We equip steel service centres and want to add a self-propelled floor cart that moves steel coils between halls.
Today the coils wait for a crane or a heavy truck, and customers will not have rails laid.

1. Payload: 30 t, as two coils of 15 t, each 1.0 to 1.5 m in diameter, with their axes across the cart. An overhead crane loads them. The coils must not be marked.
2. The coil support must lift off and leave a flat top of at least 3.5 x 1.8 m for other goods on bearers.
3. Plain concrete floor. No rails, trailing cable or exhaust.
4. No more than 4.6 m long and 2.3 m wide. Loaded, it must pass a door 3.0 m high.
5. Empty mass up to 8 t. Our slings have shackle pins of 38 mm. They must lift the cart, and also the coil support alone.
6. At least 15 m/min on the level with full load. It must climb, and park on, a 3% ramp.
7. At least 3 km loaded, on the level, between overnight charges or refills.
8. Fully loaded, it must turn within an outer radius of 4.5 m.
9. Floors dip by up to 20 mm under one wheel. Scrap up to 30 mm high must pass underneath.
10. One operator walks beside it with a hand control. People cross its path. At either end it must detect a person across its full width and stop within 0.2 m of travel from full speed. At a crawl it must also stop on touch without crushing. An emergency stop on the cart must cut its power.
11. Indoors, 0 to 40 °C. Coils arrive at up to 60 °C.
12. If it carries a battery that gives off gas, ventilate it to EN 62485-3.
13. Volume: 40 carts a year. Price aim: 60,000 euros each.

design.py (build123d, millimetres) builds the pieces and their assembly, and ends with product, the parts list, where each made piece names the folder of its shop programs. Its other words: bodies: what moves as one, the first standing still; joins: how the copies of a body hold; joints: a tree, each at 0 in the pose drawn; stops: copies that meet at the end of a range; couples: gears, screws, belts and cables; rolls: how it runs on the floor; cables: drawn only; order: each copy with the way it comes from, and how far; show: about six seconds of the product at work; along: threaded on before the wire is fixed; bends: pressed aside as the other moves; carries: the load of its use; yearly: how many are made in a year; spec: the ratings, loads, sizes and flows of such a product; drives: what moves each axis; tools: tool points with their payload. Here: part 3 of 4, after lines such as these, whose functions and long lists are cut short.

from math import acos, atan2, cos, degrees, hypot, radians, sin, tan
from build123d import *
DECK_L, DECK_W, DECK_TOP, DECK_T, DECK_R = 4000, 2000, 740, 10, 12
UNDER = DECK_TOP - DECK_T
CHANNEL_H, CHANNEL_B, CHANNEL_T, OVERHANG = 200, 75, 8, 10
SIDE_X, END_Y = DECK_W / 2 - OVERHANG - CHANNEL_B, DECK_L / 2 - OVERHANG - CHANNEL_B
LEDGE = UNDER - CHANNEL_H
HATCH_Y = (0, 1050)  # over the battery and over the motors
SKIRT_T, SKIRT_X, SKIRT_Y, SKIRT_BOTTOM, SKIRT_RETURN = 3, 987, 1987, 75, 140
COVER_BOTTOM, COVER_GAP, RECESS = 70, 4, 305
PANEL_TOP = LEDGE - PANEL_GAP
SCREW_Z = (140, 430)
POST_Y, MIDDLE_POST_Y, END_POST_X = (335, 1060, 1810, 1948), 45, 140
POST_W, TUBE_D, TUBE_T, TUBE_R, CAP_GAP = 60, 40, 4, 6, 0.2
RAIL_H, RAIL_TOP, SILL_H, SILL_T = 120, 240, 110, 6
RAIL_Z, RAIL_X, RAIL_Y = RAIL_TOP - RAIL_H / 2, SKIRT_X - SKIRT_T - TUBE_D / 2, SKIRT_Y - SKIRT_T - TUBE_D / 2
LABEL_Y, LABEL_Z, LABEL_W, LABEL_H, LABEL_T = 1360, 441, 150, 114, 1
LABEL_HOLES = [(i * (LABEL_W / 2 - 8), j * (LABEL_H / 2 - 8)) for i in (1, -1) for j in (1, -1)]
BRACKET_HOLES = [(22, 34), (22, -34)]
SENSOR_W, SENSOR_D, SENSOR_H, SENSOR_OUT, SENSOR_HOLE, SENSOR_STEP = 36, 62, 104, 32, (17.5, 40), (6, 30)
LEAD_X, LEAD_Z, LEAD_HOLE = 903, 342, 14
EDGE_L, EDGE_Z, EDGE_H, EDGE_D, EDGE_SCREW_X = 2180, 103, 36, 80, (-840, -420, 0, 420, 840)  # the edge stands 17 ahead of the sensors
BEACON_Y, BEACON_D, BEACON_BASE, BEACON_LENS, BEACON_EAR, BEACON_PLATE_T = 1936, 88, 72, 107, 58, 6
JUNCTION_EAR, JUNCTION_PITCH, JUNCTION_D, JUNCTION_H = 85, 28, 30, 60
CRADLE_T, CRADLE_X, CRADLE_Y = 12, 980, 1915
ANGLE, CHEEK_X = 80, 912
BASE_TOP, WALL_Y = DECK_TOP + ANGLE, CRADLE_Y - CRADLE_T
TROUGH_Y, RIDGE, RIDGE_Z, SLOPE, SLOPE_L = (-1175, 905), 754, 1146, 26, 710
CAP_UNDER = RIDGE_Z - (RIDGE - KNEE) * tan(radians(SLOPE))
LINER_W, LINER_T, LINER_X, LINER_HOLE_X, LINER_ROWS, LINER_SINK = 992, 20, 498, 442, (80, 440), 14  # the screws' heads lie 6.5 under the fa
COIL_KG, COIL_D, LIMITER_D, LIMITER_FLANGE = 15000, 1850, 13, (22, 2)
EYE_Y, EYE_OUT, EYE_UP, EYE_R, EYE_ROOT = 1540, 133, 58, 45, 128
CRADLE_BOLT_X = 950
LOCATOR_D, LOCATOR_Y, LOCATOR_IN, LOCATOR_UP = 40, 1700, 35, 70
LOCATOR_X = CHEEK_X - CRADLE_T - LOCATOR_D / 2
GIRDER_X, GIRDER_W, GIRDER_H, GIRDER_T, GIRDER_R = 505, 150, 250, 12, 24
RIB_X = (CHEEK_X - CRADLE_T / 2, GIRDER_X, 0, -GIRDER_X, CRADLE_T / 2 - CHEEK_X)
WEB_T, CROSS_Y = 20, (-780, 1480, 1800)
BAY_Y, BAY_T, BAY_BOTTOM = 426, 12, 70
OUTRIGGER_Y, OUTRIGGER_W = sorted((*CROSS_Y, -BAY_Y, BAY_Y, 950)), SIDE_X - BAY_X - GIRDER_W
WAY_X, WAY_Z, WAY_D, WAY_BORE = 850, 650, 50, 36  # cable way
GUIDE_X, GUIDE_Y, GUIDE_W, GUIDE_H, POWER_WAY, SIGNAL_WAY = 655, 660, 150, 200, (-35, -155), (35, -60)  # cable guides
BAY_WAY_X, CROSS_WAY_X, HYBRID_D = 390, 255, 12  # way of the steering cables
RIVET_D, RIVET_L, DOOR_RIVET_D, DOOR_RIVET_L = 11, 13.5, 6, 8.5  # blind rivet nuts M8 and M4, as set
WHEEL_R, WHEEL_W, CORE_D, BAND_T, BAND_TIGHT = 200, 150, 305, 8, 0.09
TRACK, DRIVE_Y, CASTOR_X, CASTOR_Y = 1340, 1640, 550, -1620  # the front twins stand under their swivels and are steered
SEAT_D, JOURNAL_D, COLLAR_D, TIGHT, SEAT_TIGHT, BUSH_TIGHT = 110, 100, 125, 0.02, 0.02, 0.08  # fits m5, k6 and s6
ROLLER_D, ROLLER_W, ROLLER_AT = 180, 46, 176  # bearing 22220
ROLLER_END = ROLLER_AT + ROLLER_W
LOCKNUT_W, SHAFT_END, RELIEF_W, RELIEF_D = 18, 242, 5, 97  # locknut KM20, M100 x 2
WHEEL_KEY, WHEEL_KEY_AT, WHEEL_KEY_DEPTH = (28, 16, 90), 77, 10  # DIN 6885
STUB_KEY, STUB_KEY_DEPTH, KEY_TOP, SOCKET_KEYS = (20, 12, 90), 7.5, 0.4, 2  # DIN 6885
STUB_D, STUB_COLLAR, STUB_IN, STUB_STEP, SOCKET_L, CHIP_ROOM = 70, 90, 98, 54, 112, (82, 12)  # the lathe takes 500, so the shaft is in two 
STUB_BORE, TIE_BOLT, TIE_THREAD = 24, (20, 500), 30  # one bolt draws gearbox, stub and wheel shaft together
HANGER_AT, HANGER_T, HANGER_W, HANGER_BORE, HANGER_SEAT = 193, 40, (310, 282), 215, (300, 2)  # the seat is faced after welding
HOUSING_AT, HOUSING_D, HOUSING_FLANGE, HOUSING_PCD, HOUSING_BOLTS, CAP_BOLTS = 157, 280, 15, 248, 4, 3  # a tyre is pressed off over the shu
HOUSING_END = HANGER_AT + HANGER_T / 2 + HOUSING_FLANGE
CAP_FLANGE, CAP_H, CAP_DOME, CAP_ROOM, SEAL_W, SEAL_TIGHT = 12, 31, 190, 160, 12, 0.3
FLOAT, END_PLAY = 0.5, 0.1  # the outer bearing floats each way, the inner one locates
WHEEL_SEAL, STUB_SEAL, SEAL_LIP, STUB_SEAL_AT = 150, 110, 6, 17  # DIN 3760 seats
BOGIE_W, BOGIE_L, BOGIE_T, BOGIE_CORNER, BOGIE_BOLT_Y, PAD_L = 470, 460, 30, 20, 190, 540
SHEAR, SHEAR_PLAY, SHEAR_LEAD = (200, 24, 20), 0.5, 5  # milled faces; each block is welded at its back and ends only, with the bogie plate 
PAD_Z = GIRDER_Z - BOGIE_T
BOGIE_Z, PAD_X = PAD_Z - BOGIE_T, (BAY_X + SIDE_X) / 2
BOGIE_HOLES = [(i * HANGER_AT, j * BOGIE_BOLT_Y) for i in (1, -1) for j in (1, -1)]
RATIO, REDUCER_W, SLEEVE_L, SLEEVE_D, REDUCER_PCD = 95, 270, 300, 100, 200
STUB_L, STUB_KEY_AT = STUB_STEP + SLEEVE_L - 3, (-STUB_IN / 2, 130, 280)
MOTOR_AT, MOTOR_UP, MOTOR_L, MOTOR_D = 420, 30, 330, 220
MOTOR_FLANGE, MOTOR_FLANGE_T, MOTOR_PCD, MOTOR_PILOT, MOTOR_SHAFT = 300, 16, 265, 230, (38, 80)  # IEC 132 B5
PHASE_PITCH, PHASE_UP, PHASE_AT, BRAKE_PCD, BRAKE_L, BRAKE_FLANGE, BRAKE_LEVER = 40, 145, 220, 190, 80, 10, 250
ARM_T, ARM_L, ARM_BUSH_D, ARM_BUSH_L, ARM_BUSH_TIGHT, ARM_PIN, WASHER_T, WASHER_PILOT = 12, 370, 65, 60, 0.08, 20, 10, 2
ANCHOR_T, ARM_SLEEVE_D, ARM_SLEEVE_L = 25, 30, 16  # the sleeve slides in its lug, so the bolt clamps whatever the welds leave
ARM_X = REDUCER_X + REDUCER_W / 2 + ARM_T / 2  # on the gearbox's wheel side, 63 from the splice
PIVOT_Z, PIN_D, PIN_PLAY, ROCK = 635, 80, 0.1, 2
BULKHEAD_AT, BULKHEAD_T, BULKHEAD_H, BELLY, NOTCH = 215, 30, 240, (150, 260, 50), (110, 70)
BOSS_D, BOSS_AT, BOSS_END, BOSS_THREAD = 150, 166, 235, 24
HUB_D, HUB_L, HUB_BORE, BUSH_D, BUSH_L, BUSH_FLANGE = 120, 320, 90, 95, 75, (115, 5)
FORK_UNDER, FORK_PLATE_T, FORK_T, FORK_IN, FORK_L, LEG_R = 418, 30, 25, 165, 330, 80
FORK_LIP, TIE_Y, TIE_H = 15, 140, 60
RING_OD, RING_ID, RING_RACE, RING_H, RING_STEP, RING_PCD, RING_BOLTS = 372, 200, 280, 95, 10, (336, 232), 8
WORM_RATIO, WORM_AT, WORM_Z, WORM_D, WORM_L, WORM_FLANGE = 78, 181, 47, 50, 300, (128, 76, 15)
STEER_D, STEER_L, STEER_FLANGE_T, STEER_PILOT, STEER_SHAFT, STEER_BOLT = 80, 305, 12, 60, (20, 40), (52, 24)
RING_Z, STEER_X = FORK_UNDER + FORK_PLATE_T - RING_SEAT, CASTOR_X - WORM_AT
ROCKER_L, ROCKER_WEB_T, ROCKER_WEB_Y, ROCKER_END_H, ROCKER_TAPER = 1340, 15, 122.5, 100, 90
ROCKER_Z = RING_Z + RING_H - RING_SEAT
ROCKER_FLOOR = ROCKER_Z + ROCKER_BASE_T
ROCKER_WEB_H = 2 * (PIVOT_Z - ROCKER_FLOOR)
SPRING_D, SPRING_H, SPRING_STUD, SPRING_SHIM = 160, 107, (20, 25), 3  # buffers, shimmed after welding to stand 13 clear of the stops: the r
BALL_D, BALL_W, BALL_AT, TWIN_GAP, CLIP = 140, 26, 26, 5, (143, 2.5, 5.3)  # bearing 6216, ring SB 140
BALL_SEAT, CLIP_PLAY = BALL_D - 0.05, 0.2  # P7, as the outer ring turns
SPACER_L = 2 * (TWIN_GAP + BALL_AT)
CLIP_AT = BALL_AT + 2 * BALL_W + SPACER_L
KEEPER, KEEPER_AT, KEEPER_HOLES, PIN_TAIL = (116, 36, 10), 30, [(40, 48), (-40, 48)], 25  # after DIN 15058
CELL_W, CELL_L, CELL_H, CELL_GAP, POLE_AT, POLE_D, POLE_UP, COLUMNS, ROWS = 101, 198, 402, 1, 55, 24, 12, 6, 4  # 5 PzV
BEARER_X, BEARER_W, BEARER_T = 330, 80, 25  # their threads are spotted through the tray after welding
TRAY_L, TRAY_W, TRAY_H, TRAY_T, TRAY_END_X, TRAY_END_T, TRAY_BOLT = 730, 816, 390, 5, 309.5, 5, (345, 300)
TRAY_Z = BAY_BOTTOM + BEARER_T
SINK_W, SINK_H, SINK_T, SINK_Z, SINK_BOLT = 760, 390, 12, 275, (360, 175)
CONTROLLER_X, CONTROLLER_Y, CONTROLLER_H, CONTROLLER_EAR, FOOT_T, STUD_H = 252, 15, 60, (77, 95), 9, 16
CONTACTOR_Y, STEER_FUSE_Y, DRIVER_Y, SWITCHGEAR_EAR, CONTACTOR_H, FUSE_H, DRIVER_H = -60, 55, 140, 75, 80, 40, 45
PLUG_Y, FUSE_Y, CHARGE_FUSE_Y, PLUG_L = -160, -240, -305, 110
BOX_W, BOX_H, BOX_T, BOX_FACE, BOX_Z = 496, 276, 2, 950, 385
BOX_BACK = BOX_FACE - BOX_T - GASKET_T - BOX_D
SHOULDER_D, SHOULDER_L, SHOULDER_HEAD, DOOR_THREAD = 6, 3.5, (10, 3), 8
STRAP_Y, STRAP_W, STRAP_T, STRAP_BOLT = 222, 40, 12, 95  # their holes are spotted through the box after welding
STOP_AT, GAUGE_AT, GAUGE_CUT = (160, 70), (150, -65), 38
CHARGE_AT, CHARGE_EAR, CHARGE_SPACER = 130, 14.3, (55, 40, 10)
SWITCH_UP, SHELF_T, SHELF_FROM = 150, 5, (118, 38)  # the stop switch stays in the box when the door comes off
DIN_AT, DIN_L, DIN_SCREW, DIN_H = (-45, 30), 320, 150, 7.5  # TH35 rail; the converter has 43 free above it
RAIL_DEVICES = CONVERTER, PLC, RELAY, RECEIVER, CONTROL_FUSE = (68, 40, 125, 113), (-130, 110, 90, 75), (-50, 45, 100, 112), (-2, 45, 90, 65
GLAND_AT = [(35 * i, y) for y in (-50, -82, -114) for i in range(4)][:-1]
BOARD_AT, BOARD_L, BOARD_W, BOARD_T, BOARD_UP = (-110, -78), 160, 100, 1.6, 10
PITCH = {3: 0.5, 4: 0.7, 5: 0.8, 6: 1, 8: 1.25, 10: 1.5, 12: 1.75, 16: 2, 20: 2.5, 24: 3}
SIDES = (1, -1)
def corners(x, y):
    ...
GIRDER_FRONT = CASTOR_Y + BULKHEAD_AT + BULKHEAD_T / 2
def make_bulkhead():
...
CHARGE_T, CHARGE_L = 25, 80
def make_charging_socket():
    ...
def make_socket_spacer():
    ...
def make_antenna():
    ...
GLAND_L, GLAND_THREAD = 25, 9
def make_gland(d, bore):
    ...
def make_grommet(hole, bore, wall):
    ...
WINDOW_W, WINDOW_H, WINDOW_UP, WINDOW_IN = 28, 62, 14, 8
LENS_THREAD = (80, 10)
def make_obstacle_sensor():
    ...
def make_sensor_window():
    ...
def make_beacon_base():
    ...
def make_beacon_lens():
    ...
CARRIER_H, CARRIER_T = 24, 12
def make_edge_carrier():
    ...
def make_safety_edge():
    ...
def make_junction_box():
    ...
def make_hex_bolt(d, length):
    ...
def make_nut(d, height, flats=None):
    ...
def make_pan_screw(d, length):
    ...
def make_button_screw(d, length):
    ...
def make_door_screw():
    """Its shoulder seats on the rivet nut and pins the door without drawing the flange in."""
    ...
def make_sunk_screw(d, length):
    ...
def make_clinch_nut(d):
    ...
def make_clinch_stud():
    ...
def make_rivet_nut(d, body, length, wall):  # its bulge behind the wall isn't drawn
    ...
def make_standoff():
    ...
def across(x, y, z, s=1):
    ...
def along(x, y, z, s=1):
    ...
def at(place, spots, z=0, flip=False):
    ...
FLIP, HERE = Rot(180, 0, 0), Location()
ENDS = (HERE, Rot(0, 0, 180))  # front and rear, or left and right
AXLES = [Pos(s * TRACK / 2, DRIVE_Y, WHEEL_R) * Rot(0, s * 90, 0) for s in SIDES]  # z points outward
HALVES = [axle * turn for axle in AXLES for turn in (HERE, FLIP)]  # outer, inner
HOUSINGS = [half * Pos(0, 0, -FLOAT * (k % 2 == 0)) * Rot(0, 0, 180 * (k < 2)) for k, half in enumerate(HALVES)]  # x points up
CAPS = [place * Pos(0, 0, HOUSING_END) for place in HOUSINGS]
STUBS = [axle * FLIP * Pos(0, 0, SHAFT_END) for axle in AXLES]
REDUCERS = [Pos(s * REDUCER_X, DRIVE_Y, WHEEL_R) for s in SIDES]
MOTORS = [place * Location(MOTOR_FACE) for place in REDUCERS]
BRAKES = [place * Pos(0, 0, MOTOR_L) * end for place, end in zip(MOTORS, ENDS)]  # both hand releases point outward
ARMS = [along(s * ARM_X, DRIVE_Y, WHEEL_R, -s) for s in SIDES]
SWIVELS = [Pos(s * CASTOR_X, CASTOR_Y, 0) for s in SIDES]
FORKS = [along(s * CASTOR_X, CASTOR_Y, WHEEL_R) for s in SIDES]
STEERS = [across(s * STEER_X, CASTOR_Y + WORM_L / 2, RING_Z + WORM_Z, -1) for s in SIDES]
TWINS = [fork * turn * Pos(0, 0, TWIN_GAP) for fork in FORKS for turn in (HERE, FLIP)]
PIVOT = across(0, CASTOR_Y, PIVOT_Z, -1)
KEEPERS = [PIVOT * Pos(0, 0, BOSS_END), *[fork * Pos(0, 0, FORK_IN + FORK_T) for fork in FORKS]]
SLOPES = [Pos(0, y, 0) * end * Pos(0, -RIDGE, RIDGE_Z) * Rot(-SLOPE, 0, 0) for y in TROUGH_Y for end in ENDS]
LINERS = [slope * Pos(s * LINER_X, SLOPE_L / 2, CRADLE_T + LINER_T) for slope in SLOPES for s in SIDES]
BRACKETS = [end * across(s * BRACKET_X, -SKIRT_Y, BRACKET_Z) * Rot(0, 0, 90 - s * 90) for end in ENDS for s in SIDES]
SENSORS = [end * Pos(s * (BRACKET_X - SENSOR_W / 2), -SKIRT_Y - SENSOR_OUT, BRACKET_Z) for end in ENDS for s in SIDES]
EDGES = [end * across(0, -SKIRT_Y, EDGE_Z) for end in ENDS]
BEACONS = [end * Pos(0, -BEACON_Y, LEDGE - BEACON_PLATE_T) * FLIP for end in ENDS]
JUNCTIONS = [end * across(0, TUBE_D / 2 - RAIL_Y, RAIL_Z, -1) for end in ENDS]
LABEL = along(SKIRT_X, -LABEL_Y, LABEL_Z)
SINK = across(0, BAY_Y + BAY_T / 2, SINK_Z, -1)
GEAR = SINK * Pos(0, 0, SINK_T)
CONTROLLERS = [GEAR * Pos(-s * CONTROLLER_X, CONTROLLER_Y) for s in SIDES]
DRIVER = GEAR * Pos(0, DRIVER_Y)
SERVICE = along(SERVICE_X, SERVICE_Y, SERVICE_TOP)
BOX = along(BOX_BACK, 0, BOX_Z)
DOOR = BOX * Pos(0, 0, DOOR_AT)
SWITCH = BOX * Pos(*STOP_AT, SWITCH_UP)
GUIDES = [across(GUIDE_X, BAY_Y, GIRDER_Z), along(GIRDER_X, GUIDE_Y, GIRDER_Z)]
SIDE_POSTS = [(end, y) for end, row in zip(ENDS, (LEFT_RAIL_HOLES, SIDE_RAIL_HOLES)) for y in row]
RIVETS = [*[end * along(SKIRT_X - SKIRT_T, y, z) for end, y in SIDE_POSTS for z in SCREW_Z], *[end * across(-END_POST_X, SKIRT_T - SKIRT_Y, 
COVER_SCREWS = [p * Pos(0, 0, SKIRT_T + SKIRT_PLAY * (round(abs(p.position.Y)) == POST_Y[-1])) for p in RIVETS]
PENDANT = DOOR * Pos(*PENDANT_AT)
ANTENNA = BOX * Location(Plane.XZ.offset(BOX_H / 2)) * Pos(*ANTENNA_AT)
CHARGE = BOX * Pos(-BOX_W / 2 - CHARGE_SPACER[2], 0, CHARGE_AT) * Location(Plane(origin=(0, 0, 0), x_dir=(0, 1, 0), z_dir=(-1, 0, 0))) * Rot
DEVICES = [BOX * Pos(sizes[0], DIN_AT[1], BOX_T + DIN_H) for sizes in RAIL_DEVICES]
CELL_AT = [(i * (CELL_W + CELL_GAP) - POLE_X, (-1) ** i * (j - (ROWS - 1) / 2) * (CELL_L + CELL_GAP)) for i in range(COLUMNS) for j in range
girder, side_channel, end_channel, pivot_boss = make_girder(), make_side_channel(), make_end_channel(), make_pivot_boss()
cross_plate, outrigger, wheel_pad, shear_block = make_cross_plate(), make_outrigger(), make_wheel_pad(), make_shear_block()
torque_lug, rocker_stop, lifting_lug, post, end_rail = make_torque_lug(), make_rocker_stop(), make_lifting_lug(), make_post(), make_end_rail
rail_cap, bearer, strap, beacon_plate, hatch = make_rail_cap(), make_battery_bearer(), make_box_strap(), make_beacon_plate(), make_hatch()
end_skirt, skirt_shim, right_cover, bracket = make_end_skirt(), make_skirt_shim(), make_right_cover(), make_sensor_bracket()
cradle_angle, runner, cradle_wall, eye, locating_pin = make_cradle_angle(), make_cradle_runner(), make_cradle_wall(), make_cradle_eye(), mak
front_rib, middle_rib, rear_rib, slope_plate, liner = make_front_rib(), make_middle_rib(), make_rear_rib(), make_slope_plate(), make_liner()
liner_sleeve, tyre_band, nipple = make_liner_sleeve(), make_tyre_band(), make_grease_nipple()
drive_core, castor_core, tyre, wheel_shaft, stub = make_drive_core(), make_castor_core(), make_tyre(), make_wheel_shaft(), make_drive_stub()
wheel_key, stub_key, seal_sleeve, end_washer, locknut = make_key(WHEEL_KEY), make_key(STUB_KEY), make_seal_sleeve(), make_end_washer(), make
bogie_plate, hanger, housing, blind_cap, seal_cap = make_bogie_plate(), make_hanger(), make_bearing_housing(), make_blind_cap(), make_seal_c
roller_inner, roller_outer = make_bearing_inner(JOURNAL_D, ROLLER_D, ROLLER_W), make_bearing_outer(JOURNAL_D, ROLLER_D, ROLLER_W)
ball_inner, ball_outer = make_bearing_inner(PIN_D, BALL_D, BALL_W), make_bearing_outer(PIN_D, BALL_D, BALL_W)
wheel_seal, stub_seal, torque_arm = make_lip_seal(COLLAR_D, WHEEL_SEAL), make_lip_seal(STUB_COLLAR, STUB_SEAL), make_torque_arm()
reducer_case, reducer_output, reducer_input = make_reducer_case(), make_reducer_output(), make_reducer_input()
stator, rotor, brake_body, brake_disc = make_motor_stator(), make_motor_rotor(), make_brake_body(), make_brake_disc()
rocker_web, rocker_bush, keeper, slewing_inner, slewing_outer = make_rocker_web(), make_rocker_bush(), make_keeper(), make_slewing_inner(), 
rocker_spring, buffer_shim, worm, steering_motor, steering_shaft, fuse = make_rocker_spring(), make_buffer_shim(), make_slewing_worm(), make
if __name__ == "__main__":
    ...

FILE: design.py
    ring_pad, fork_plate, fork_leg, fork_tie, castor_axle = make_ring_pad(), make_fork_plate(), make_fork_leg(), make_fork_tie(), make_castor_axle()
    axle_spacer, end_spacer, race_spacer, circlip = make_axle_spacer(), make_end_spacer(), make_race_spacer(), make_circlip()
    tray_end, cell, controller, clinch_nut, standoff = make_tray_end(), make_cell(), make_motor_controller(), make_clinch_nut(6), make_standoff()
    small_clinch_nut, clinch_stud, door_screw = make_clinch_nut(4), make_clinch_stud(), make_door_screw()
    rivet_nut, door_nut = make_rivet_nut(8, RIVET_D, RIVET_L, TUBE_T), make_rivet_nut(4, DOOR_RIVET_D, DOOR_RIVET_L, BOX_T)
    anchor_lug, cable_guide, arm_sleeve = make_anchor_lug(), make_cable_guide(), make_arm_sleeve()
    bush_core, arm_bush, bush_shell = (make_bush_layer(*size) for size in ((ARM_PIN + 0.1, ARM_SLEEVE_D, ARM_BUSH_L), (ARM_SLEEVE_D, ARM_BUSH_D - 5, ARM_BUSH_L - 6), (ARM_BUSH_D - 5, ARM_BUSH_D, ARM_BUSH_L - 6)))
    signal_gland, power_gland, signal_nut, power_nut = make_gland(16, 9.5), make_gland(25, 14.5), make_nut(16, 5, 22), make_nut(25, 6, 30)
    lead_grommet, bay_grommet, web_grommet, bulkhead_grommet = make_grommet(LEAD_HOLE, 8.5, SKIRT_T), *[make_grommet(WAY_D, WAY_BORE, t) for t in (BAY_T, WEB_T, BULKHEAD_T)]
    sealing_grommet = make_grommet(WAY_D, HYBRID_D, BAY_T)
    sensor, window, beacon_base, beacon_lens = make_obstacle_sensor(), make_sensor_window(), make_beacon_base(), make_beacon_lens()
    carrier, safety_edge, junction_box = make_edge_carrier(), make_safety_edge(), make_junction_box()
    m6x12, m6x16, m6x20, m8x20, m8x25 = (make_hex_bolt(*size) for size in ((6, 12), (6, 16), (6, 20), (8, 20), (8, 25)))
    m12x25, m12x30, m12x35, m12x45, m16x35 = (make_hex_bolt(*size) for size in ((12, 25), (12, 30), (12, 35), (12, 45), (16, 35)))
    m16x50, m16x60, tie_bolt, m20x100, m24x55 = (make_hex_bolt(*size) for size in ((16, 50), (16, 60), TIE_BOLT, (20, 100), (24, 55)))
    m3x4, m3x6, m4x8, m5x50, m5x8, m6x10, m6x45 = (make_pan_screw(*size) for size in ((3, 4), (3, 6), (4, 8), (5, 50), (5, 8), (6, 10), (6, 45)))
    liner_screw, hatch_screw, m4_nut, m5_nut, m16_nut = make_button_screw(10, 20), make_sunk_screw(10, 25), make_nut(4, 5), make_nut(5, 6.2), make_nut(16, 19.6)

    assembly = Compound(children=[
        *[Pos(s * GIRDER_X, GIRDER_FRONT, UNDER - GIRDER_H / 2) * girder for s in SIDES],  # Girder
        *[end * Pos(SIDE_X, 0, UNDER - CHANNEL_H / 2) * side_channel for end in ENDS],  # Side channel
        *[end * Pos(0, -END_Y, UNDER - CHANNEL_H / 2) * Rot(0, 0, -90) * end_channel for end in ENDS],  # End channel
        across(0, CASTOR_Y + BULKHEAD_AT, UNDER) * make_bulkhead(),  # Bulkhead-1
        across(0, CASTOR_Y - BULKHEAD_AT, UNDER) * make_front_bulkhead(),  # Front bulkhead-1
        *[PIVOT * turn * Pos(0, 0, BOSS_AT) * pivot_boss for turn in (HERE, Rot(0, 180, 0))],  # Pivot boss
        across(0, CROSS_Y[0], UNDER) * make_front_cross_plate(),  # Front cross plate-1
        *[across(0, y, UNDER) * cross_plate for y in CROSS_Y[1:]],  # Cross plate
        across(0, -BAY_Y, UNDER) * make_front_bay_wall(),  # Front bay wall-1
        across(0, BAY_Y, UNDER) * make_bay_wall(),  # Bay wall-1
        *[across(s * SIDE_X, y, UNDER, s) * outrigger for s in SIDES for y in OUTRIGGER_Y],  # Outrigger
        *[Pos(s * PAD_X, DRIVE_Y, PAD_Z) * end * wheel_pad for s, end in zip(SIDES, ENDS)],  # Wheel pad
        *[Pos(s * TRACK / 2, DRIVE_Y, PAD_Z) * end * Pos(0, BOGIE_L / 2 + SHEAR_PLAY) * shear_block for s in SIDES for end in ENDS],  # Shear block
        *[along(s * (ARM_X - (ARM_BUSH_L + ARM_SLEEVE_L) / 2), DRIVE_Y, UNDER) * torque_lug for s in SIDES],  # Torque lug
        *[along(s * (ARM_X + (ARM_BUSH_L + ANCHOR_T) / 2), DRIVE_Y, UNDER) * anchor_lug for s in SIDES],  # Anchor lug
        *[p * cable_guide for p in GUIDES],  # Cable guide
        *[Pos(s * CASTOR_X, CASTOR_Y, UNDER) * rocker_stop for s in SIDES],  # Rocker stop
        *[across(s * (SIDE_X + CHANNEL_T), y, UNDER - CHANNEL_T, s) * lifting_lug for s in SIDES for y in (CROSS_Y[-1], CASTOR_Y - BULKHEAD_AT)],  # Lifting lug
        *[end * Pos(RAIL_X, y, RAIL_TOP) * post for end, y in SIDE_POSTS],  # Post
        *[end * Pos(-END_POST_X, -RAIL_Y, RAIL_TOP) * Rot(0, 0, -90) * post for end in ENDS],  # Post
        ENDS[1] * Pos(RAIL_X, 0, RAIL_Z) * make_side_rail(),  # Side rail-1
        Pos(RAIL_X, -RECESS, RAIL_Z) * make_front_rail(),  # Front rail-1
        Pos(RAIL_X, RECESS, RAIL_Z) * make_rear_rail(),  # Rear rail-1
        *[across(RAIL_X, -s * RECESS, RAIL_Z, s) * rail_cap for s in SIDES],  # Rail cap
        along(SKIRT_X - SKIRT_T, 0, RAIL_TOP - RAIL_H) * make_sill(),  # Sill-1
        SERVICE * make_service_plate(),  # Service plate-1
        *[end * Pos(0, -RAIL_Y, RAIL_Z) * Rot(0, 0, -90) * end_rail for end in ENDS],  # End rail
        *[end * Pos(BEARER_X, 0, BAY_BOTTOM + BEARER_T / 2) * bearer for end in ENDS],  # Battery bearer
        *[along(BOX_BACK - STRAP_T / 2, s * STRAP_Y, UNDER) * strap for s in SIDES],  # Box strap
        *[end * Pos(0, -BEACON_Y, LEDGE) * beacon_plate for end in ENDS],  # Beacon plate
        Pos(0, -END_DECK_Y, UNDER) * make_front_deck(),  # Front deck-1
        Pos(0, 0, UNDER) * make_middle_deck(),  # Middle deck-1
        Pos(0, END_DECK_Y, UNDER) * make_rear_deck(),  # Rear deck-1
        *[Pos(0, y, UNDER) * hatch for y in HATCH_Y],  # Hatch
        *[p * hatch_screw for y in HATCH_Y for p in at(Pos(0, y), HATCH_HOLES, DECK_TOP)],  # Hatch screw

        *[end * across(0, -SKIRT_Y, PANEL_TOP, -1) * end_skirt for end in ENDS],  # End skirt
        *[end * along(s * (SKIRT_X - SKIRT_T), -POST_Y[-1], sum(SCREW_Z) / 2, s) * skirt_shim for end in ENDS for s in SIDES],  # Skirt shim
        along(SKIRT_X - SKIRT_T / 2, -RECESS, PANEL_TOP, -1) * make_front_cover(),  # Front cover-1
        along(SKIRT_X - SKIRT_T / 2, RECESS, PANEL_TOP) * make_rear_cover(),  # Rear cover-1
        *[along(SKIRT_T / 2 - SKIRT_X, s * COVER_GAP / 2, PANEL_TOP, s) * right_cover for s in SIDES],  # Right cover
        *[p * rivet_nut for p in RIVETS],  # Rivet nut
        *[p * m8x20 for p in COVER_SCREWS],  # Cover screw
        LABEL * make_rating_plate(),  # Rating plate-1
        *[p * m3x4 for p in at(LABEL, LABEL_HOLES, LABEL_T)],  # Plate screw
        *[p * bracket for p in BRACKETS],  # Sensor bracket
        *[p * clinch_nut for place in BRACKETS for p in at(place, BRACKET_HOLES, -SKIRT_T, True)],  # Bracket nut
        *[p * m6x10 for place in BRACKETS for p in at(place, BRACKET_HOLES, SKIRT_T)],  # Bracket screw
        *[p * sensor for p in SENSORS],  # Obstacle sensor
        *[p * across(0, WINDOW_IN - SENSOR_D / 2, WINDOW_UP) * window for p in SENSORS],  # Sensor window
        *[p * m5x50 for place in BRACKETS for p in at(place * Location(Plane.YZ), SENSOR_SCREWS, -SENSOR_W, True)],  # Sensor screw
        *[p * m5_nut for place in BRACKETS for p in at(place * Location(Plane.YZ), SENSOR_SCREWS, SKIRT_T)],  # Sensor nut
        *[end * across(s * LEAD_X, -SKIRT_Y, LEAD_Z) * lead_grommet for end in ENDS for s in SIDES],  # Lead grommet
        *[p * carrier for p in EDGES],  # Edge carrier
        *[p * safety_edge for p in EDGES],  # Safety edge
        *[p * m6x12 for place in EDGES for p in at(place, [(x, 0) for x in EDGE_SCREW_X], -SKIRT_T, True)],  # Edge screw
        *[p * beacon_base for p in BEACONS],  # Beacon base
        *[p * Pos(0, 0, BEACON_BASE) * beacon_lens for p in BEACONS],  # Beacon lens
        *[p * m5x8 for place in BEACONS for p in at(place, BEACON_HOLES, 3)],  # Beacon screw
        *[p * junction_box for p in JUNCTIONS],  # Junction box
        *[p * m4x8 for place in JUNCTIONS for p in at(place, [(s * JUNCTION_EAR, 0) for s in SIDES], 4)],  # Junction screw

        *[end * Pos(CHEEK_X - CRADLE_T, 0, DECK_TOP) * cradle_angle for end in ENDS],  # Cradle angle
        *[Pos(x, 0, DECK_TOP + ANGLE / 2) * runner for x in RIB_X[1:-1]],  # Cradle runner
        *[end * across(0, CRADLE_T / 2 - CRADLE_Y, DECK_TOP) * cradle_wall for end in ENDS],  # Cradle wall
        *[along(x, -WALL_Y, BASE_TOP) * front_rib for x in RIB_X],  # Front rib
        *[along(x, sum(TROUGH_Y) / 2, BASE_TOP) * middle_rib for x in RIB_X],  # Middle rib
        *[along(x, WALL_Y, BASE_TOP) * rear_rib for x in RIB_X],  # Rear rib
        Pos(0, sum(TROUGH_Y) / 2, CAP_UNDER) * make_middle_cap(),  # Middle cap-1
        Pos(0, TROUGH_Y[1] + RIDGE, CAP_UNDER) * make_rear_cap(),  # Rear cap-1
        *[p * slope_plate for p in SLOPES],  # Slope plate
        *[p * liner for p in LINERS],  # Liner
        *[p * liner_sleeve for place in LINERS for p in at(place, LINER_HOLES, -LINER_SINK)],  # Liner sleeve
        *[p * liner_screw for place in LINERS for p in at(place, LINER_HOLES, LIMITER_FLANGE[1] - LINER_SINK)],  # Liner screw
        *[across(s * CHEEK_X, j * EYE_Y, DECK_TOP + CRADLE_T, s) * eye for s in SIDES for j in SIDES],  # Cradle eye
        *[Pos(x, y, DECK_TOP) * locating_pin for x, y in corners(LOCATOR_X, LOCATOR_Y)],  # Locating pin
        *[Pos(s * CRADLE_BOLT_X, 0, UNDER - CHANNEL_T) * FLIP * m16x60 for s in SIDES],  # Cradle bolt
        *[Pos(s * CRADLE_BOLT_X, 0, DECK_TOP + CRADLE_T) * m16_nut for s in SIDES],  # Cradle nut

        *[Pos(s * TRACK / 2, DRIVE_Y, BOGIE_Z) * bogie_plate for s in SIDES],  # Bogie plate
        *[p * m24x55 for s in SIDES for p in at(Pos(s * TRACK / 2, DRIVE_Y), BOGIE_HOLES, BOGIE_Z, True)],  # Bogie bolt
        *[along(s * (TRACK / 2 + j * (x + HANGER_SEAT[1])), DRIVE_Y, WHEEL_R, s * j) * hanger for s in SIDES for j, x in zip(SIDES, (HANGER_AT - FLOAT, HANGER_AT))],  # Hanger
        *[p * drive_core for p in HALVES],  # Drive core
        *[p * tyre_band for p in HALVES + TWINS],  # Tyre band
        *[p * tyre for p in HALVES + TWINS],  # Tyre
        *[p * wheel_shaft for p in AXLES],  # Wheel shaft
        *[p * Pos(SEAT_D / 2 - WHEEL_KEY_DEPTH, 0, WHEEL_KEY_AT) * wheel_key for p in HALVES],  # Wheel key
        *[p * Pos(0, 0, WHEEL_W) * seal_sleeve for p in AXLES],  # Seal sleeve
        *[p * Pos(0, 0, HOUSING_AT) * housing for p in HOUSINGS],  # Bearing housing
        *[p * Pos(0, 0, HOUSING_AT + SEAL_LIP) * wheel_seal for p in HOUSINGS],  # Wheel seal
        *[p * Pos(0, 0, ROLLER_AT) * roller_inner for p in HALVES],  # Roller bearing inner
        *[p * Pos(0, 0, ROLLER_AT) * roller_outer for p in HALVES],  # Roller bearing outer
        *[p * Pos(0, 0, ROLLER_END) * locknut for p in HALVES],  # Locknut
        *[p * blind_cap for p in CAPS[0::2]],  # Blind cap
        *[p * seal_cap for p in CAPS[1::2]],  # Seal cap
        *[p * nipple for place in CAPS for p in at(place, NIPPLE_AT, CAP_H)],  # Grease nipple
        *[p * Pos(0, 0, HOUSING_END + STUB_SEAL_AT + SEAL_W) * FLIP * stub_seal for p in HALVES[1::2]],  # Stub seal
        *[p * m12x25 for place in CAPS for p in at(place, CAP_HOLES, CAP_FLANGE)],  # Cap bolt
        *[p * m12x45 for place in CAPS for p in at(place, HOUSING_HOLES, CAP_FLANGE)],  # Housing bolt
        *[p * stub for p in STUBS],  # Drive stub
        *[p * Pos(STUB_D / 2 - STUB_KEY_DEPTH, 0, z) * stub_key for p in STUBS for z in STUB_KEY_AT],  # Stub key
        *[p * Rot(0, 0, 180) * Pos(STUB_D / 2 - STUB_KEY_DEPTH, 0, STUB_KEY_AT[0]) * stub_key for p in STUBS],  # Stub key
        *[p * Pos(0, 0, STUB_STEP + SLEEVE_L) * end_washer for p in STUBS],  # End washer
        *[p * Pos(0, 0, STUB_STEP + SLEEVE_L + WASHER_T) * tie_bolt for p in STUBS],  # Stub bolt
        *[p * reducer_case for p in REDUCERS],  # Reducer case
        *[p * Pos(0, 0, STUB_STEP) * reducer_output for p in STUBS],  # Reducer output
        *[p * reducer_input for p in MOTORS],  # Reducer input
        *[p * stator for p in MOTORS],  # Motor stator
        *[p * rotor for p in MOTORS],  # Motor rotor
        *[p * m12x35 for place in MOTORS for p in at(place, MOTOR_HOLES, MOTOR_FLANGE_T)],  # Motor bolt
        *[p * brake_body for p in BRAKES],  # Brake body
        *[p * Pos(0, 0, MOTOR_L) * brake_disc for p in MOTORS],  # Brake disc
        *[p * m8x25 for place in MOTORS for p in at(place, BRAKE_HOLES, MOTOR_L + BRAKE_FLANGE)],  # Brake screw
        *[p * torque_arm for p in ARMS],  # Torque arm
        *[p * m16x35 for place in ARMS for p in at(place, ARM_HOLES, -ARM_T / 2, True)],  # Arm bolt
        *[p * Pos(0, ARM_L) * bush_shell for p in ARMS],  # Arm bush shell
        *[p * Pos(0, ARM_L) * arm_bush for p in ARMS],  # Arm bush
        *[p * Pos(0, ARM_L) * bush_core for p in ARMS],  # Arm bush core
        *[p * Pos(0, ARM_L, ARM_BUSH_L / 2) * arm_sleeve for p in ARMS],  # Arm sleeve
        *[p * Pos(0, ARM_L, ARM_BUSH_L / 2 + ARM_SLEEVE_L) * m20x100 for p in ARMS],  # Arm pin bolt

        Pos(0, CASTOR_Y, ROCKER_Z) * make_rocker_base(),  # Rocker base-1
        *[p * Pos(0, 0, ROCKER_Z) * end * ring_pad for p, end in zip(SWIVELS, ENDS)],  # Ring pad
        *[PIVOT * Pos(0, 0, s * ROCKER_WEB_Y) * rocker_web for s in SIDES],  # Rocker web
        Pos(0, CASTOR_Y, PIVOT_Z + ROCKER_WEB_H / 2) * make_rocker_top(),  # Rocker top-1
        PIVOT * make_rocker_hub(),  # Rocker hub-1
        *[PIVOT * turn * Pos(0, 0, HUB_L / 2) * rocker_bush for turn in (HERE, FLIP)],  # Rocker bush
        Pos(0, CASTOR_Y, PIVOT_Z - HUB_D / 2) * FLIP * make_rocker_nipple(),  # Rocker nipple-1
        *[p * Pos(0, 0, ROCKER_FLOOR) * buffer_shim for p in SWIVELS],  # Buffer shim
        *[p * Pos(0, 0, ROCKER_FLOOR + SPRING_SHIM) * rocker_spring for p in SWIVELS],  # Rocker spring
        PIVOT * make_rocker_pin(),  # Rocker pin-1
        *[p * keeper for p in KEEPERS],  # Keeper
        *[p * m12x30 for place in KEEPERS for p in at(place, KEEPER_HOLES, KEEPER[2])],  # Keeper bolt
        *[p * Pos(0, 0, RING_Z) * slewing_inner for p in SWIVELS],  # Slewing ring inner
        *[p * Pos(0, 0, RING_Z) * end * slewing_outer for p, end in zip(SWIVELS, ENDS)],  # Slewing ring outer
        *[p * worm for p in STEERS],  # Slewing worm
        *[p * steering_motor for p in STEERS],  # Steering motor
        *[p * steering_shaft for p in STEERS],  # Steering shaft
        *[p * m8x25 for place in STEERS for p in at(place, STEER_HOLES, STEER_FLANGE_T)],  # Steering bolt
        *[p * m16x50 for place in SWIVELS for p in at(place, OUTER_RING_HOLES, ROCKER_FLOOR)],  # Ring bolt
        *[p * Pos(0, 0, FORK_UNDER) * fork_plate for p in SWIVELS],  # Fork plate
        *[p * m16x50 for place in SWIVELS for p in at(place, INNER_RING_HOLES, FORK_UNDER, True)],  # Fork bolt
        *[p * Pos(0, 0, s * (FORK_IN + FORK_T / 2)) * fork_leg for p in FORKS for s in SIDES],  # Fork leg
        *[p * across(0, j * TIE_Y, FORK_UNDER) * fork_tie for p in SWIVELS for j in SIDES],  # Fork tie
        *[p * castor_axle for p in FORKS],  # Castor axle
        *[p * castor_core for p in TWINS],  # Castor core
        *[p * Pos(0, 0, z) * ball_inner for p in TWINS for z in (BALL_AT, CLIP_AT - BALL_W)],  # Ball bearing inner
        *[p * Pos(0, 0, z) * ball_outer for p in TWINS for z in (BALL_AT, CLIP_AT - BALL_W)],  # Ball bearing outer
        *[p * Pos(0, 0, BALL_AT + BALL_W) * race_spacer for p in TWINS],  # Race spacer
        *[p * Pos(0, 0, BALL_AT + BALL_W) * axle_spacer for p in TWINS],  # Axle spacer
        *[p * Pos(0, 0, -SPACER_L / 2) * axle_spacer for p in FORKS],  # Axle spacer
        *[p * Pos(0, 0, CLIP_AT) * end_spacer for p in TWINS],  # End spacer
        *[p * Pos(0, 0, CLIP_AT + CLIP_PLAY) * circlip for p in TWINS],  # Circlip

        Pos(0, 0, TRAY_Z) * make_battery_tray(),  # Battery tray-1
        *[along(s * TRAY_END_X, 0, TRAY_Z + TRAY_T) * tray_end for s in SIDES],  # Tray end

        *[p * m12x25 for p in at(HERE, corners(*TRAY_BOLT), TRAY_Z + TRAY_T)],  # Tray bolt
        *[p * cell for p in at(HERE, CELL_AT, TRAY_Z + TRAY_T)],  # Battery cell
        SINK * make_heat_sink_plate(),  # Heat sink plate-1
        *[p * m8x25 for p in at(GEAR, corners(*SINK_BOLT))],  # Sink bolt
        *[p * controller for p in CONTROLLERS],  # Motor controller
        GEAR * Pos(0, CONTACTOR_Y) * make_contactor(),  # Main contactor-1
        GEAR * Pos(0, STEER_FUSE_Y) * fuse,  # Steering fuse-1
        DRIVER * make_steering_driver(),  # Steering driver-1
        *[p * m6x20 for p in at(GEAR, CONTROLLER_HOLES + SWITCHGEAR_HOLES, FOOT_T)],  # Gear screw
        SERVICE * Pos(0, PLUG_Y) * make_battery_plug(),  # Battery plug-1
        SERVICE * Pos(0, FUSE_Y) * fuse,  # Main fuse-1
        SERVICE * Pos(0, CHARGE_FUSE_Y) * fuse,  # Charging fuse-1
        *[p * m6x16 for p in at(SERVICE, SERVICE_HOLES, FOOT_T)],  # Service screw
        *[across(s * BAY_WAY_X, BAY_Y + BAY_T / 2, WAY_Z, -1) * sealing_grommet for s in SIDES],  # Sealing grommet
        *[across(s * BAY_WAY_X, BAY_T / 2 - BAY_Y, WAY_Z, -1) * bay_grommet for s in SIDES],  # Bay grommet
        *[p * bay_grommet for place in GUIDES for p in at(place, [POWER_WAY, SIGNAL_WAY], BAY_T / 2)],  # Bay grommet
        *[across(WAY_X, y + WEB_T / 2, WAY_Z, -1) * web_grommet for y in OUTRIGGER_Y],  # Web grommet
        *[across(s * CROSS_WAY_X, CROSS_Y[0] + WEB_T / 2, WAY_Z, -1) * web_grommet for s in SIDES],  # Web grommet
        *[across(WAY_X, CASTOR_Y + s * BULKHEAD_AT + BULKHEAD_T / 2, WAY_Z, -1) * bulkhead_grommet for s in SIDES],  # Bulkhead grommet

        BOX * make_control_box(),  # Control box-1
        DOOR * Rot(0, 180, 0) * make_box_door(),  # Box door-1
        DOOR * Pos(0, 0, -BOX_T) * FLIP * make_door_gasket(),  # Door gasket-1
        *[p * door_nut for s in SIDES for p in at(BOX * Location(Plane.YZ), DOOR_HOLES, s * BOX_W / 2, s < 0)],  # Door nut
        *[p * door_screw for s in SIDES for p in at(BOX * Location(Plane.YZ), DOOR_HOLES, s * BOX_W / 2, s < 0)],  # Door screw
        *[p * clinch_nut for p in at(BOX, corners(STRAP_Y, STRAP_BOLT), BOX_T)],  # Clinch nut
        *[p * m6x20 for p in at(BOX, corners(STRAP_Y, STRAP_BOLT), -STRAP_T, True)],  # Box bolt
        *[p * standoff for p in at(BOX, STANDOFF_AT)],  # Standoff
        BOX * Pos(*BOARD_AT, BOARD_UP) * make_interface_board(),  # Interface board-1
        *[p * m3x6 for p in at(BOX, STANDOFF_AT, BOARD_UP + BOARD_T)],  # Board screw
        BOX * Pos(*DIN_AT, BOX_T) * make_din_rail(),  # Device rail-1
        *[p * clinch_stud for p in at(BOX, DIN_HOLES)],  # Rail stud
        *[p * m4_nut for p in at(BOX, DIN_HOLES, BOX_T + 1)],  # Rail nut
        DEVICES[0] * make_rail_device(CONVERTER),  # Converter-1
        DEVICES[1] * make_rail_device(PLC),  # PLC-1
        DEVICES[2] * make_rail_device(RELAY),  # Safety relay-1
        DEVICES[3] * make_rail_device(RECEIVER),  # Radio receiver-1
        DEVICES[4] * make_rail_device(CONTROL_FUSE),  # Control fuse-1
        *[p * signal_gland for p in at(BOX, GLAND_AT, 0, True)],  # Signal gland
        *[p * signal_nut for p in at(BOX, GLAND_AT, BOX_T)],  # Signal gland nut
        *[p * power_gland for p in at(BOX, POWER_GLANDS, 0, True)],  # Power gland
        *[p * power_nut for p in at(BOX, POWER_GLANDS, BOX_T)],  # Power gland nut
        ANTENNA * make_antenna(),  # Antenna-1
        ANTENNA * Pos(0, 0, -BOX_T) * FLIP * signal_nut,  # Antenna nut-1
        BOX * Pos(0, 0, SWITCH_UP) * make_switch_shelf(),  # Switch shelf-1
        SWITCH * make_disconnect(),  # Emergency stop switch-1
        SWITCH * make_stop_plunger(),  # Stop plunger-1
        SWITCH * Pos(0, 0, SHELF_T) * make_nut(22, 8, 28),  # Stop nut-1
        DOOR * Pos(*STOP_AT) * make_grommet(STOP_HOLE, 14, BOX_T),  # Stop grommet-1
        SWITCH * Pos(0, 0, KNOB_AT) * make_stop_knob(),  # Stop knob-1
        DOOR * Pos(*GAUGE_AT) * make_battery_gauge(),  # Battery gauge-1
        PENDANT * make_pendant_socket(),  # Pendant socket-1
        *[p * small_clinch_nut for p in at(PENDANT, SOCKET_HOLES, -BOX_T, True)],  # Pendant nut
        *[p * m4x8 for p in at(PENDANT, SOCKET_HOLES, 3)],  # Pendant screw
        CHARGE * make_socket_spacer(),  # Socket spacer-1
        CHARGE * make_charging_socket(),  # Charging socket-1
        *[p * clinch_nut for p in at(CHARGE, [(s * CHARGE_EAR, 0) for s in SIDES], -CHARGE_SPACER[2] - BOX_T, True)],  # Charging nut
        *[p * m6x45 for p in at(CHARGE, [(s * CHARGE_EAR, 0) for s in SIDES], CHARGE_T)],  # Charging screw
    ])


# ======== The product

YELLOW, BLACK, DARK = "#f2a900 paint", "#17181a paint", "dark grey paint"
S235, S355, DC01 = "mild steel S235", "structural steel S355", "steel DC01"
LEFT, RIGHT, REAR, FRONT, ABOVE, BELOW = [1, 0, 0], [-1, 0, 0], [0, 1, 0], [0, -1, 0], [0, 0, 1], [0, 0, -1]
OUTWARD, ENDWARD = (LEFT, RIGHT), (FRONT, REAR)


def made(material, finish, *names):
    return {name: {"folder": name.lower().replace(" ", "_"), "material": material, "finish": finish} for name in names}


def bought(what, material, finish, grams, *threads):
    return {"bought": what, "material": material, "finish": finish, "grams": grams, **({"threads": list(threads)} if threads else {})}


def thread(d, start, end, pitch=None, male=False):
    return {"male": male, "d": d, "pitch": pitch or PITCH[d], "from": list(start), "to": list(end)}


def one(piece, k=1):
    return f"{piece}-{k}"


def some(piece, count, block=0):
    """The copies of a piece in its first, second or later set of this many."""
    return [one(piece, block * count + k + 1) for k in range(count)]


def put(copies, way=None, travel=60):
    return {"put": [copies] if isinstance(copies, str) else list(copies), **({"from": list(way), "travel": travel} if way else {})}


def put_by(copies, *path):
    return {**put(copies), "path": list(path)}


def group(name, *steps):
    return {"group": name, "steps": list(steps)}


def spot(place, x=0, y=0, z=0):
    return (place * Pos(x, y, z)).position


def normal(place, sign=1):
    return [round(sign * v, 6) for v in Plane(place).z_dir]


def joined(kind, first, *others):
    return [[first, other, kind] for other in others]


REDUCER = f"helical-bevel gearbox size 97, {RATIO}:1, 4300 N m, hollow shaft 70"
MOTOR = "brushless traction motor 48 V 5 kW 1500 rpm, with Hall sensors"
BRAKE = "spring-applied motor brake 24 V 55 W, 50 N m, with lockable hand release"  # no stronger: every protective stop passes through the gearbox and its torque arm
ROLLER, BALL = "spherical roller bearing 22220 C3, 100 x 180 x 46", "ball bearing 6216-2RS C4, 80 x 140 x 26"  # C4 leaves play in the tight seat, under the pressed-on tyre
TYRE = "press-on tyre 400 x 150 x 305, polyurethane 95 Shore A on a steel band, 55 kN"
SLEWING, SILENT_BUSH = f"enclosed worm slewing gearbox 12 inch, {WORM_RATIO}:1, self-locking, 7500 N m, 475 kN axial", "rubber-metal bush 20 x 65 x 60"
STEERING = "servo gearmotor 48 V 1 kW 3000 rpm, planetary 40:1, 110 N m, 176 peak, with multi-turn absolute encoder"
SENSOR, BEACON, EDGE = "wide-field photoelectric obstacle sensor 24 V 2 W, fan of 60 degrees, 0.3 to 3 m, output on while clear", "LED beacon with sounder 24 V 8 W", "pressure-sensitive safety edge 36 x 80 on its carrier"
DISCONNECT, STEEL = "latching emergency stop battery switch 48 V 250 A, with two auxiliary break contacts", "steel C45"

pieces = {
    **made(S355, YELLOW, "Girder", "Bulkhead", "Front bulkhead", "Pivot boss", "Cross plate", "Front cross plate", "Bay wall", "Front bay wall", "Outrigger", "Wheel pad", "Shear block", "Torque lug", "Anchor lug", "Rocker stop", "Lifting lug", "Side channel"),
    **made(S235, YELLOW, "End channel", "Cable guide", "Post", "Side rail", "Front rail", "Rear rail", "Rail cap", "Sill", "End rail", "Service plate", "Battery bearer", "Box strap", "Beacon plate", "End skirt", "Front cover", "Rear cover", "Right cover"),
    **made(S235, BLACK, "Front deck", "Middle deck", "Rear deck", "Hatch", "Cradle angle", "Cradle wall", "Front rib", "Middle rib", "Rear rib", "Middle cap", "Rear cap", "Battery tray", "Tray end"),
    **made(S355, BLACK, "Cradle runner", "Slope plate", "Cradle eye", "Locating pin"),
    **made("HDPE", "#2b2e35 plastic", "Liner"),
    **made("aluminium 5052-H32", "aluminium", "Rating plate", "Heat sink plate"),
    **made(DC01, "#1565b0 paint", "Sensor bracket"),
    **made(DC01, "#d5d8da paint", "Control box", "Box door"),
    **made(S235, "#d5d8da paint", "Switch shelf"),
    **made("foam", "black foam", "Door gasket"),
    **made("FR4", "green plastic", "Interface board"),
    **made(S355, DARK, "Bogie plate", "Hanger", "Bearing housing", "Blind cap", "Seal cap", "Torque arm", "Rocker base", "Ring pad", "Rocker web", "Rocker top", "Rocker hub", "Fork plate", "Fork leg", "Fork tie"),
    **made("cast steel", DARK, "Drive core", "Castor core"),
    **made("alloy steel 42CrMo4", "steel", "Wheel shaft", "Drive stub", "Rocker pin", "Castor axle"),
    **made(STEEL, "steel", "Seal sleeve"),
    **made(S355, "zinc steel", "End washer", "Keeper", "Axle spacer", "End spacer", "Race spacer", "Arm sleeve"),
    **made(S235, "zinc steel", "Socket spacer", "Skirt shim", "Buffer shim"),
    **made("phosphor bronze", "bronze", "Rocker bush"),
    "Tyre": bought(TYRE, "TPU", "#b5651d plastic", 7700),
    "Tyre band": bought(TYRE, S355, "steel", 9300),
    "Liner sleeve": bought("flanged compression limiter M10, 13 x 6", S235, "blackened steel", 6),
    "Grease nipple": bought("grease nipple DIN 71412 C, M8", S235, "zinc steel", 12, thread(8, (0, 0, 0), (0, 0, -6), male=True)),
    "Rocker nipple": bought("grease nipple DIN 71412 A, M8", S235, "zinc steel", 4, thread(8, (0, 0, 0), (0, 0, -6), male=True)),
    "Rivet nut": bought("blind rivet nut M8, flush head, grip 3 to 5.5", S235, "zinc steel", 5, thread(8, (0, 0, -TUBE_T), (0, 0, -RIVET_L))),
    "Door nut": bought("blind rivet nut M4, flush head, grip 0.5 to 2.5", S235, "zinc steel", 1, thread(4, (0, 0, -BOX_T), (0, 0, -DOOR_RIVET_L))),
    "Door screw": bought("socket shoulder screw M4 x 8, shoulder 6 x 3.5", "stainless steel 304", "stainless steel", 3, thread(4, (0, 0, 0), (0, 0, -DOOR_THREAD), male=True)),
    "Wheel key": bought("parallel key DIN 6885 A 28 x 16 x 90", STEEL, "steel", 295),
    "Stub key": bought("parallel key DIN 6885 A 20 x 12 x 90", STEEL, "steel", 162),
    "Wheel seal": bought("shaft seal DIN 3760 125 x 150 x 12", "rubber NBR", "black rubber", 110),
    "Stub seal": bought("shaft seal DIN 3760 90 x 110 x 12", "rubber NBR", "black rubber", 60),
    "Roller bearing inner": bought(ROLLER, "bearing steel 100Cr6", "steel", 3100),
    "Roller bearing outer": bought(ROLLER, "bearing steel 100Cr6", "steel", 1800),
    "Ball bearing inner": bought(BALL, "bearing steel 100Cr6", "steel", 800),
    "Ball bearing outer": bought(BALL, "bearing steel 100Cr6", "steel", 650),
    "Slewing ring inner": bought(SLEWING, "alloy steel 42CrMo4", "steel", 23000, *[thread(16, (x, y, 0), (x, y, RING_TAP)) for x, y in INNER_RING_HOLES]),
    "Slewing ring outer": bought(SLEWING, "ductile iron", "#3d5a78 paint", 29000, *[thread(16, (x, y, RING_H), (x, y, RING_H - RING_TAP)) for x, y in OUTER_RING_HOLES],
                                 *[thread(8, spot(Location(face), x, y), spot(Location(face), x, y, -WORM_FLANGE[2])) for face in WORM_FACES for x, y in STEER_HOLES]),
    "Slewing worm": bought(SLEWING, "alloy steel 42CrMo4", "steel", 4700),
    "Steering motor": bought(STEERING, "aluminium A380", "black paint", 6400),
    "Steering shaft": bought(STEERING, STEEL, "steel", 330),
    "Rocker spring": bought("polyurethane spring block 160 x 107, 97 Shore A, 18 kN/mm, with M20 stud", "TPU", "#b5651d plastic", 2700, thread(SPRING_STUD[0], (0, 0, 0), (0, 0, -SPRING_STUD[1]), male=True)),
    "Stub bolt": bought("hexagon bolt M20 x 500, class 8.8, thread 65 long", "bolt steel 23MnB4", "zinc steel", 1300, thread(TIE_BOLT[0], (0, 0, 65 - TIE_BOLT[1]), (0, 0, -TIE_BOLT[1]), male=True)),
    "Locknut": bought("self-locking shaft nut KM20, M100 x 2", STEEL, "steel", 700, thread(JOURNAL_D, (0, 0, 0), (0, 0, LOCKNUT_W), 2)),
    "Circlip": {**bought("retaining clip SB 140 for bores, 5.3 x 2.5", "spring steel", "blackened steel", 42), "flexible": True},
    "Reducer case": bought(REDUCER, "cast iron", "#3d5a78 paint", 165000, *[thread(12, spot(Location(MOTOR_FACE), x, y), spot(Location(MOTOR_FACE), x, y, -20)) for x, y in MOTOR_HOLES],
                           *[thread(16, (s * REDUCER_W / 2, y, z), (s * (REDUCER_W / 2 - REDUCER_TAP), y, z)) for s in SIDES for y, z in ARM_HOLES]),
    "Reducer output": bought(REDUCER, STEEL, "steel", 9200),
    "Reducer input": bought(REDUCER, STEEL, "steel", 2800),
    "Motor stator": bought(MOTOR, "aluminium A380", "black paint", 38000, *[thread(8, (x, y, MOTOR_L), (x, y, MOTOR_L - 16)) for x, y in BRAKE_HOLES]),
    "Motor rotor": bought(MOTOR, STEEL, "steel", 17000),
    "Brake body": bought(BRAKE, S235, "zinc steel", 8000),
    "Brake disc": bought(BRAKE, STEEL, "steel", 900),
    "Arm bush": bought(SILENT_BUSH, "rubber NR", "black rubber", 130),
    "Arm bush core": bought(SILENT_BUSH, S235, "steel", 185),
    "Arm bush shell": bought(SILENT_BUSH, S235, "steel", 205),
    "Battery cell": bought("sealed lead-acid gel traction cell 2 V 350 Ah, 5 PzV", "PP", "#3c8c4a plastic", 24000),
    "Motor controller": bought("brushless motor controller 48 V, 150 A, 300 A peak, with precharge through its key input, CAN, safe torque off and a speed limit input", "aluminium A380", "black plastic", 3800),
    "Steering driver": bought("two-axis servo driver 48 V, 2 x 25 A, 2 x 45 A peak, with precharge through its key input, CAN and safe torque off", "aluminium A380", "black plastic", 750),
    "Steering fuse": bought("fuse 63 A in its covered holder", "PBT-GF30 V0", "black plastic", 230),
    "Charging fuse": bought("fuse 100 A in its covered holder", "PBT-GF30 V0", "black plastic", 230),
    "Main contactor": bought("DC contactor 48 V 300 A, coil 24 V 14 W, with mirror contact", "PBT-GF30 V0", "black plastic", 900),
    "Main fuse": bought("fuse 250 A in its covered holder", "PBT-GF30 V0", "black plastic", 250),
    "Battery plug": bought("two-pole battery connector 350 A, mated pair", "PC V0", "blue plastic", 600),
    "Charging socket": bought("two-pole charging connector 175 A, with pilot contacts and dust cap", "PC V0", "blue plastic", 180),
    "Emergency stop switch": bought(DISCONNECT, "PBT-GF30 V0", "black plastic", 490, thread(22, (0, 0, 0), (0, 0, 14), 1.5, True)),
    "Stop plunger": bought(DISCONNECT, STEEL, "zinc steel", 30, thread(8, (0, 0, KNOB_AT), (0, 0, STEM_L), male=True)),
    "Stop nut": bought("panel nut M22 x 1.5", "PA6-GF30", "black plastic", 5, thread(22, (0, 0, 0), (0, 0, 8), 1.5)),
    "Stop knob": bought("mushroom knob 60, M8", "PA6-GF30", "#d0202e plastic", 35, thread(8, (0, 0, 0), (0, 0, 16))),
    "Battery gauge": bought("clip-in battery gauge 48 V 1 W", "ABS V0", "black plastic", 45),
    "Pendant socket": bought("flush flanged socket, 7 poles, latching, with sealing cap", "zinc", "chrome", 50),
    "Antenna": bought("stub antenna 433 MHz on an angle base, M16 mount", "ABS", "#b4b8bb plastic", 60, thread(16, (0, 0, 0), (0, 0, -10), 1.5, True)),
    "Device rail": bought("mounting rail TH35 x 7.5", "galvanised steel DX51D", "zinc steel", 100),
    "Converter": bought("DC-DC converter 48 V to 24 V 240 W, rail clip", "aluminium 5052-H32", "aluminium", 760),
    "PLC": bought("PLC 24 V 8 W with CAN bus, rail clip", "PC-ABS V0", "grey plastic", 420),
    "Safety relay": bought("programmable safety relay 24 V 3 W, two channels, contacts 6 A, with muting, timer and feedback functions, rail clip", "PC-ABS V0", "yellow plastic", 300),
    "Radio receiver": bought("radio control receiver 24 V 3 W, rail clip", "PC-ABS V0", "grey plastic", 200),
    "Control fuse": bought("fuse 10 A, 10 x 38, in its holder, rail clip", "PBT-GF30 V0", "grey plastic", 65),
    "Stop grommet": bought("grommet 22.5 x 14 for a 2 mm wall", "rubber EPDM", "black rubber", 3),
    "Signal gland": bought("cable gland M16 x 1.5", "PA6", "black plastic", 8, thread(16, (0, 0, 0), (0, 0, -GLAND_THREAD), 1.5, True)),
    "Power gland": bought("cable gland M25 x 1.5", "PA6", "black plastic", 18, thread(25, (0, 0, 0), (0, 0, -GLAND_THREAD), 1.5, True)),
    "Signal gland nut": bought("gland lock nut M16 x 1.5", "PA6", "black plastic", 2, thread(16, (0, 0, 0), (0, 0, 5), 1.5)),
    "Antenna nut": bought("lock nut M16 x 1.5", "brass C360", "brass", 7, thread(16, (0, 0, 0), (0, 0, 5), 1.5)),
    "Power gland nut": bought("gland lock nut M25 x 1.5", "PA6", "black plastic", 3, thread(25, (0, 0, 0), (0, 0, 6), 1.5)),
    "Lead grommet": bought("grommet 14 x 8.5 for a 3 mm wall", "rubber EPDM", "black rubber", 1),
    "Bay grommet": bought("grommet 50 x 36 for a 12 mm wall", "rubber EPDM", "black rubber", 10),
    "Sealing grommet": bought("slit sealing grommet 50 x 12 for a 12 mm wall", "rubber EPDM", "black rubber", 35),  # shuts the battery's gas off from the contactor
    "Web grommet": bought("grommet 50 x 36 for a 20 mm wall", "rubber EPDM", "black rubber", 15),
    "Bulkhead grommet": bought("grommet 50 x 36 for a 30 mm wall", "rubber EPDM", "black rubber", 21),
    "Obstacle sensor": bought(SENSOR, "ABS", "#d8322c plastic", 230),
    "Sensor window": bought(SENSOR, "PC", "black plastic", 10),
    "Beacon base": bought(BEACON, "ABS", "white plastic", 260, thread(LENS_THREAD[0], (0, 0, BEACON_BASE), (0, 0, BEACON_BASE - LENS_THREAD[1] - 4), 2)),
    "Beacon lens": bought(BEACON, "PC", "#d01a2a plastic", 110, thread(LENS_THREAD[0], (0, 0, 0), (0, 0, -LENS_THREAD[1]), 2, True)),
    "Edge carrier": bought(EDGE, "aluminium 6063-T6", "aluminium", 1030, *[thread(6, (x, 0, 0), (x, 0, CARRIER_T - 2)) for x in EDGE_SCREW_X]),
    "Safety edge": bought(EDGE, "rubber EPDM", "black rubber", 3200),
    "Junction box": bought("sensor junction box, five M12 sockets, IP67", "PBT-GF30", "black plastic", 220),
    # Hexagon bolts are class 8.8. Screws without a lock nut go in with medium thread locker, but those of covers, skirts and door are greased: they come out for service.
    "Cover screw": {"bought": "ISO4017 M8x20", "finish": YELLOW},
    "Liner screw": {"bought": "ISO7380 M10x20", "finish": "blackened steel"},
    "Cradle bolt": {"bought": "ISO4017 M16x60", "finish": "blackened steel"},
    "Cradle nut": {"bought": "ISO7040 M16", "finish": "blackened steel"},
    **{name: {"bought": size} for name, size in {
        "Hatch screw": "ISO10642 M10x25", "Plate screw": "ISO7045 M3x4", "Bracket screw": "ISO7045 M6x10", "Sensor screw": "ISO7045 M5x50", "Sensor nut": "ISO7040 M5",
        "Edge screw": "ISO4017 M6x12", "Beacon screw": "ISO7045 M5x8", "Junction screw": "ISO7045 M4x8", "Bogie bolt": "ISO4017 M24x55", "Housing bolt": "ISO4017 M12x45", "Cap bolt": "ISO4017 M12x25",
        "Steering bolt": "ISO4017 M8x25", "Service screw": "ISO4017 M6x16", "Motor bolt": "ISO4017 M12x35", "Brake screw": "ISO4017 M8x25", "Arm bolt": "ISO4017 M16x35", "Arm pin bolt": "ISO4017 M20x100",
        "Keeper bolt": "ISO4017 M12x30", "Ring bolt": "ISO4017 M16x50", "Fork bolt": "ISO4017 M16x50", "Tray bolt": "ISO4017 M12x25",
        "Sink bolt": "ISO4017 M8x25", "Gear screw": "ISO4017 M6x20", "Clinch nut": "CLINCH M6", "Box bolt": "ISO4017 M6x20",
        "Standoff": "STANDOFF M3x10", "Board screw": "ISO7045 M3x6", "Pendant screw": "ISO7045 M4x8", "Charging screw": "ISO7045 M6x45",
        "Rail stud": "STUD M4x8", "Rail nut": "ISO10511 M4", "Bracket nut": "CLINCH M6", "Charging nut": "CLINCH M6", "Pendant nut": "CLINCH M4"}.items()},
}

DECKS = ["Front deck-1", "Middle deck-1", "Rear deck-1"]
RIBS = [some(piece, len(RIB_X)) for piece in ("Front rib", "Middle rib", "Rear rib")]
CRADLE_RAILS = ["Cradle angle-1", *some("Cradle runner", 3), "Cradle angle-2"]
CELLS = some("Battery cell", COLUMNS * ROWS)
BULKHEADS, SIDE_RAILS = ["Bulkhead-1", "Front bulkhead-1"], ["Rear rail-1", "Front rail-1", "Side rail-1", "Side rail-1"]
CROSS_PLATES, BAY_WALLS = ["Front cross plate-1", *some("Cross plate", 2)], ["Bay wall-1", "Front bay wall-1"]
GROMMETED = [*[(grommet, wall) for piece, wall in zip(("Sealing grommet", "Bay grommet"), BAY_WALLS) for grommet in some(piece, 2)],
             *zip(some("Web grommet", 8), some("Outrigger", 6) + CROSS_PLATES[:1] * 2), *zip(some("Bulkhead grommet", 2), BULKHEADS)]
GUIDE_GROMMETS = [some("Bay grommet", 2, k) for k in (1, 2)]
RIVETED = [host for k in range(18) for host in (SIDE_RAILS[k // 4] if k < 16 else one("End rail", k - 15), one("Post", k + 1))]
MODULES = ["Converter-1", "PLC-1", "Safety relay-1", "Radio receiver-1", "Control fuse-1"]

bodies = {"frame": ["Girder-1"], "rocker": ["Rocker base-1", *some("Ring pad", 2), "Rocker top-1", "Rocker hub-1", *some("Rocker web", 2), "Rocker nipple-1", *some("Rocker bush", 2), *some("Buffer shim", 2), *some("Rocker spring", 2),
                                           *some("Slewing ring outer", 2), *some("Ring bolt", 2 * RING_BOLTS), *some("Steering motor", 2), *some("Steering bolt", 8)]}
joints = [{"name": "rocker", "type": "hinge", "on": "frame", "moves": "rocker", "at": [0, CASTOR_Y, PIVOT_Z], "axis": REAR, "range": [-ROCK, ROCK], "holds_by": "load"}]  # the floor under the front twins sets it
bodies["stop button"] = ["Stop plunger-1", "Stop knob-1"]
joints.append({"name": "stop button", "type": "slide", "on": "frame", "moves": "stop button", "at": spot(DOOR, *STOP_AT), "axis": RIGHT, "range": [0, STOP_TRAVEL], "holds_by": ["Stop plunger-1", "Emergency stop switch-1"]})
couples, drives, rolling, drive_steps, castor_steps, skirt_steps = [], [], [], [], [], []
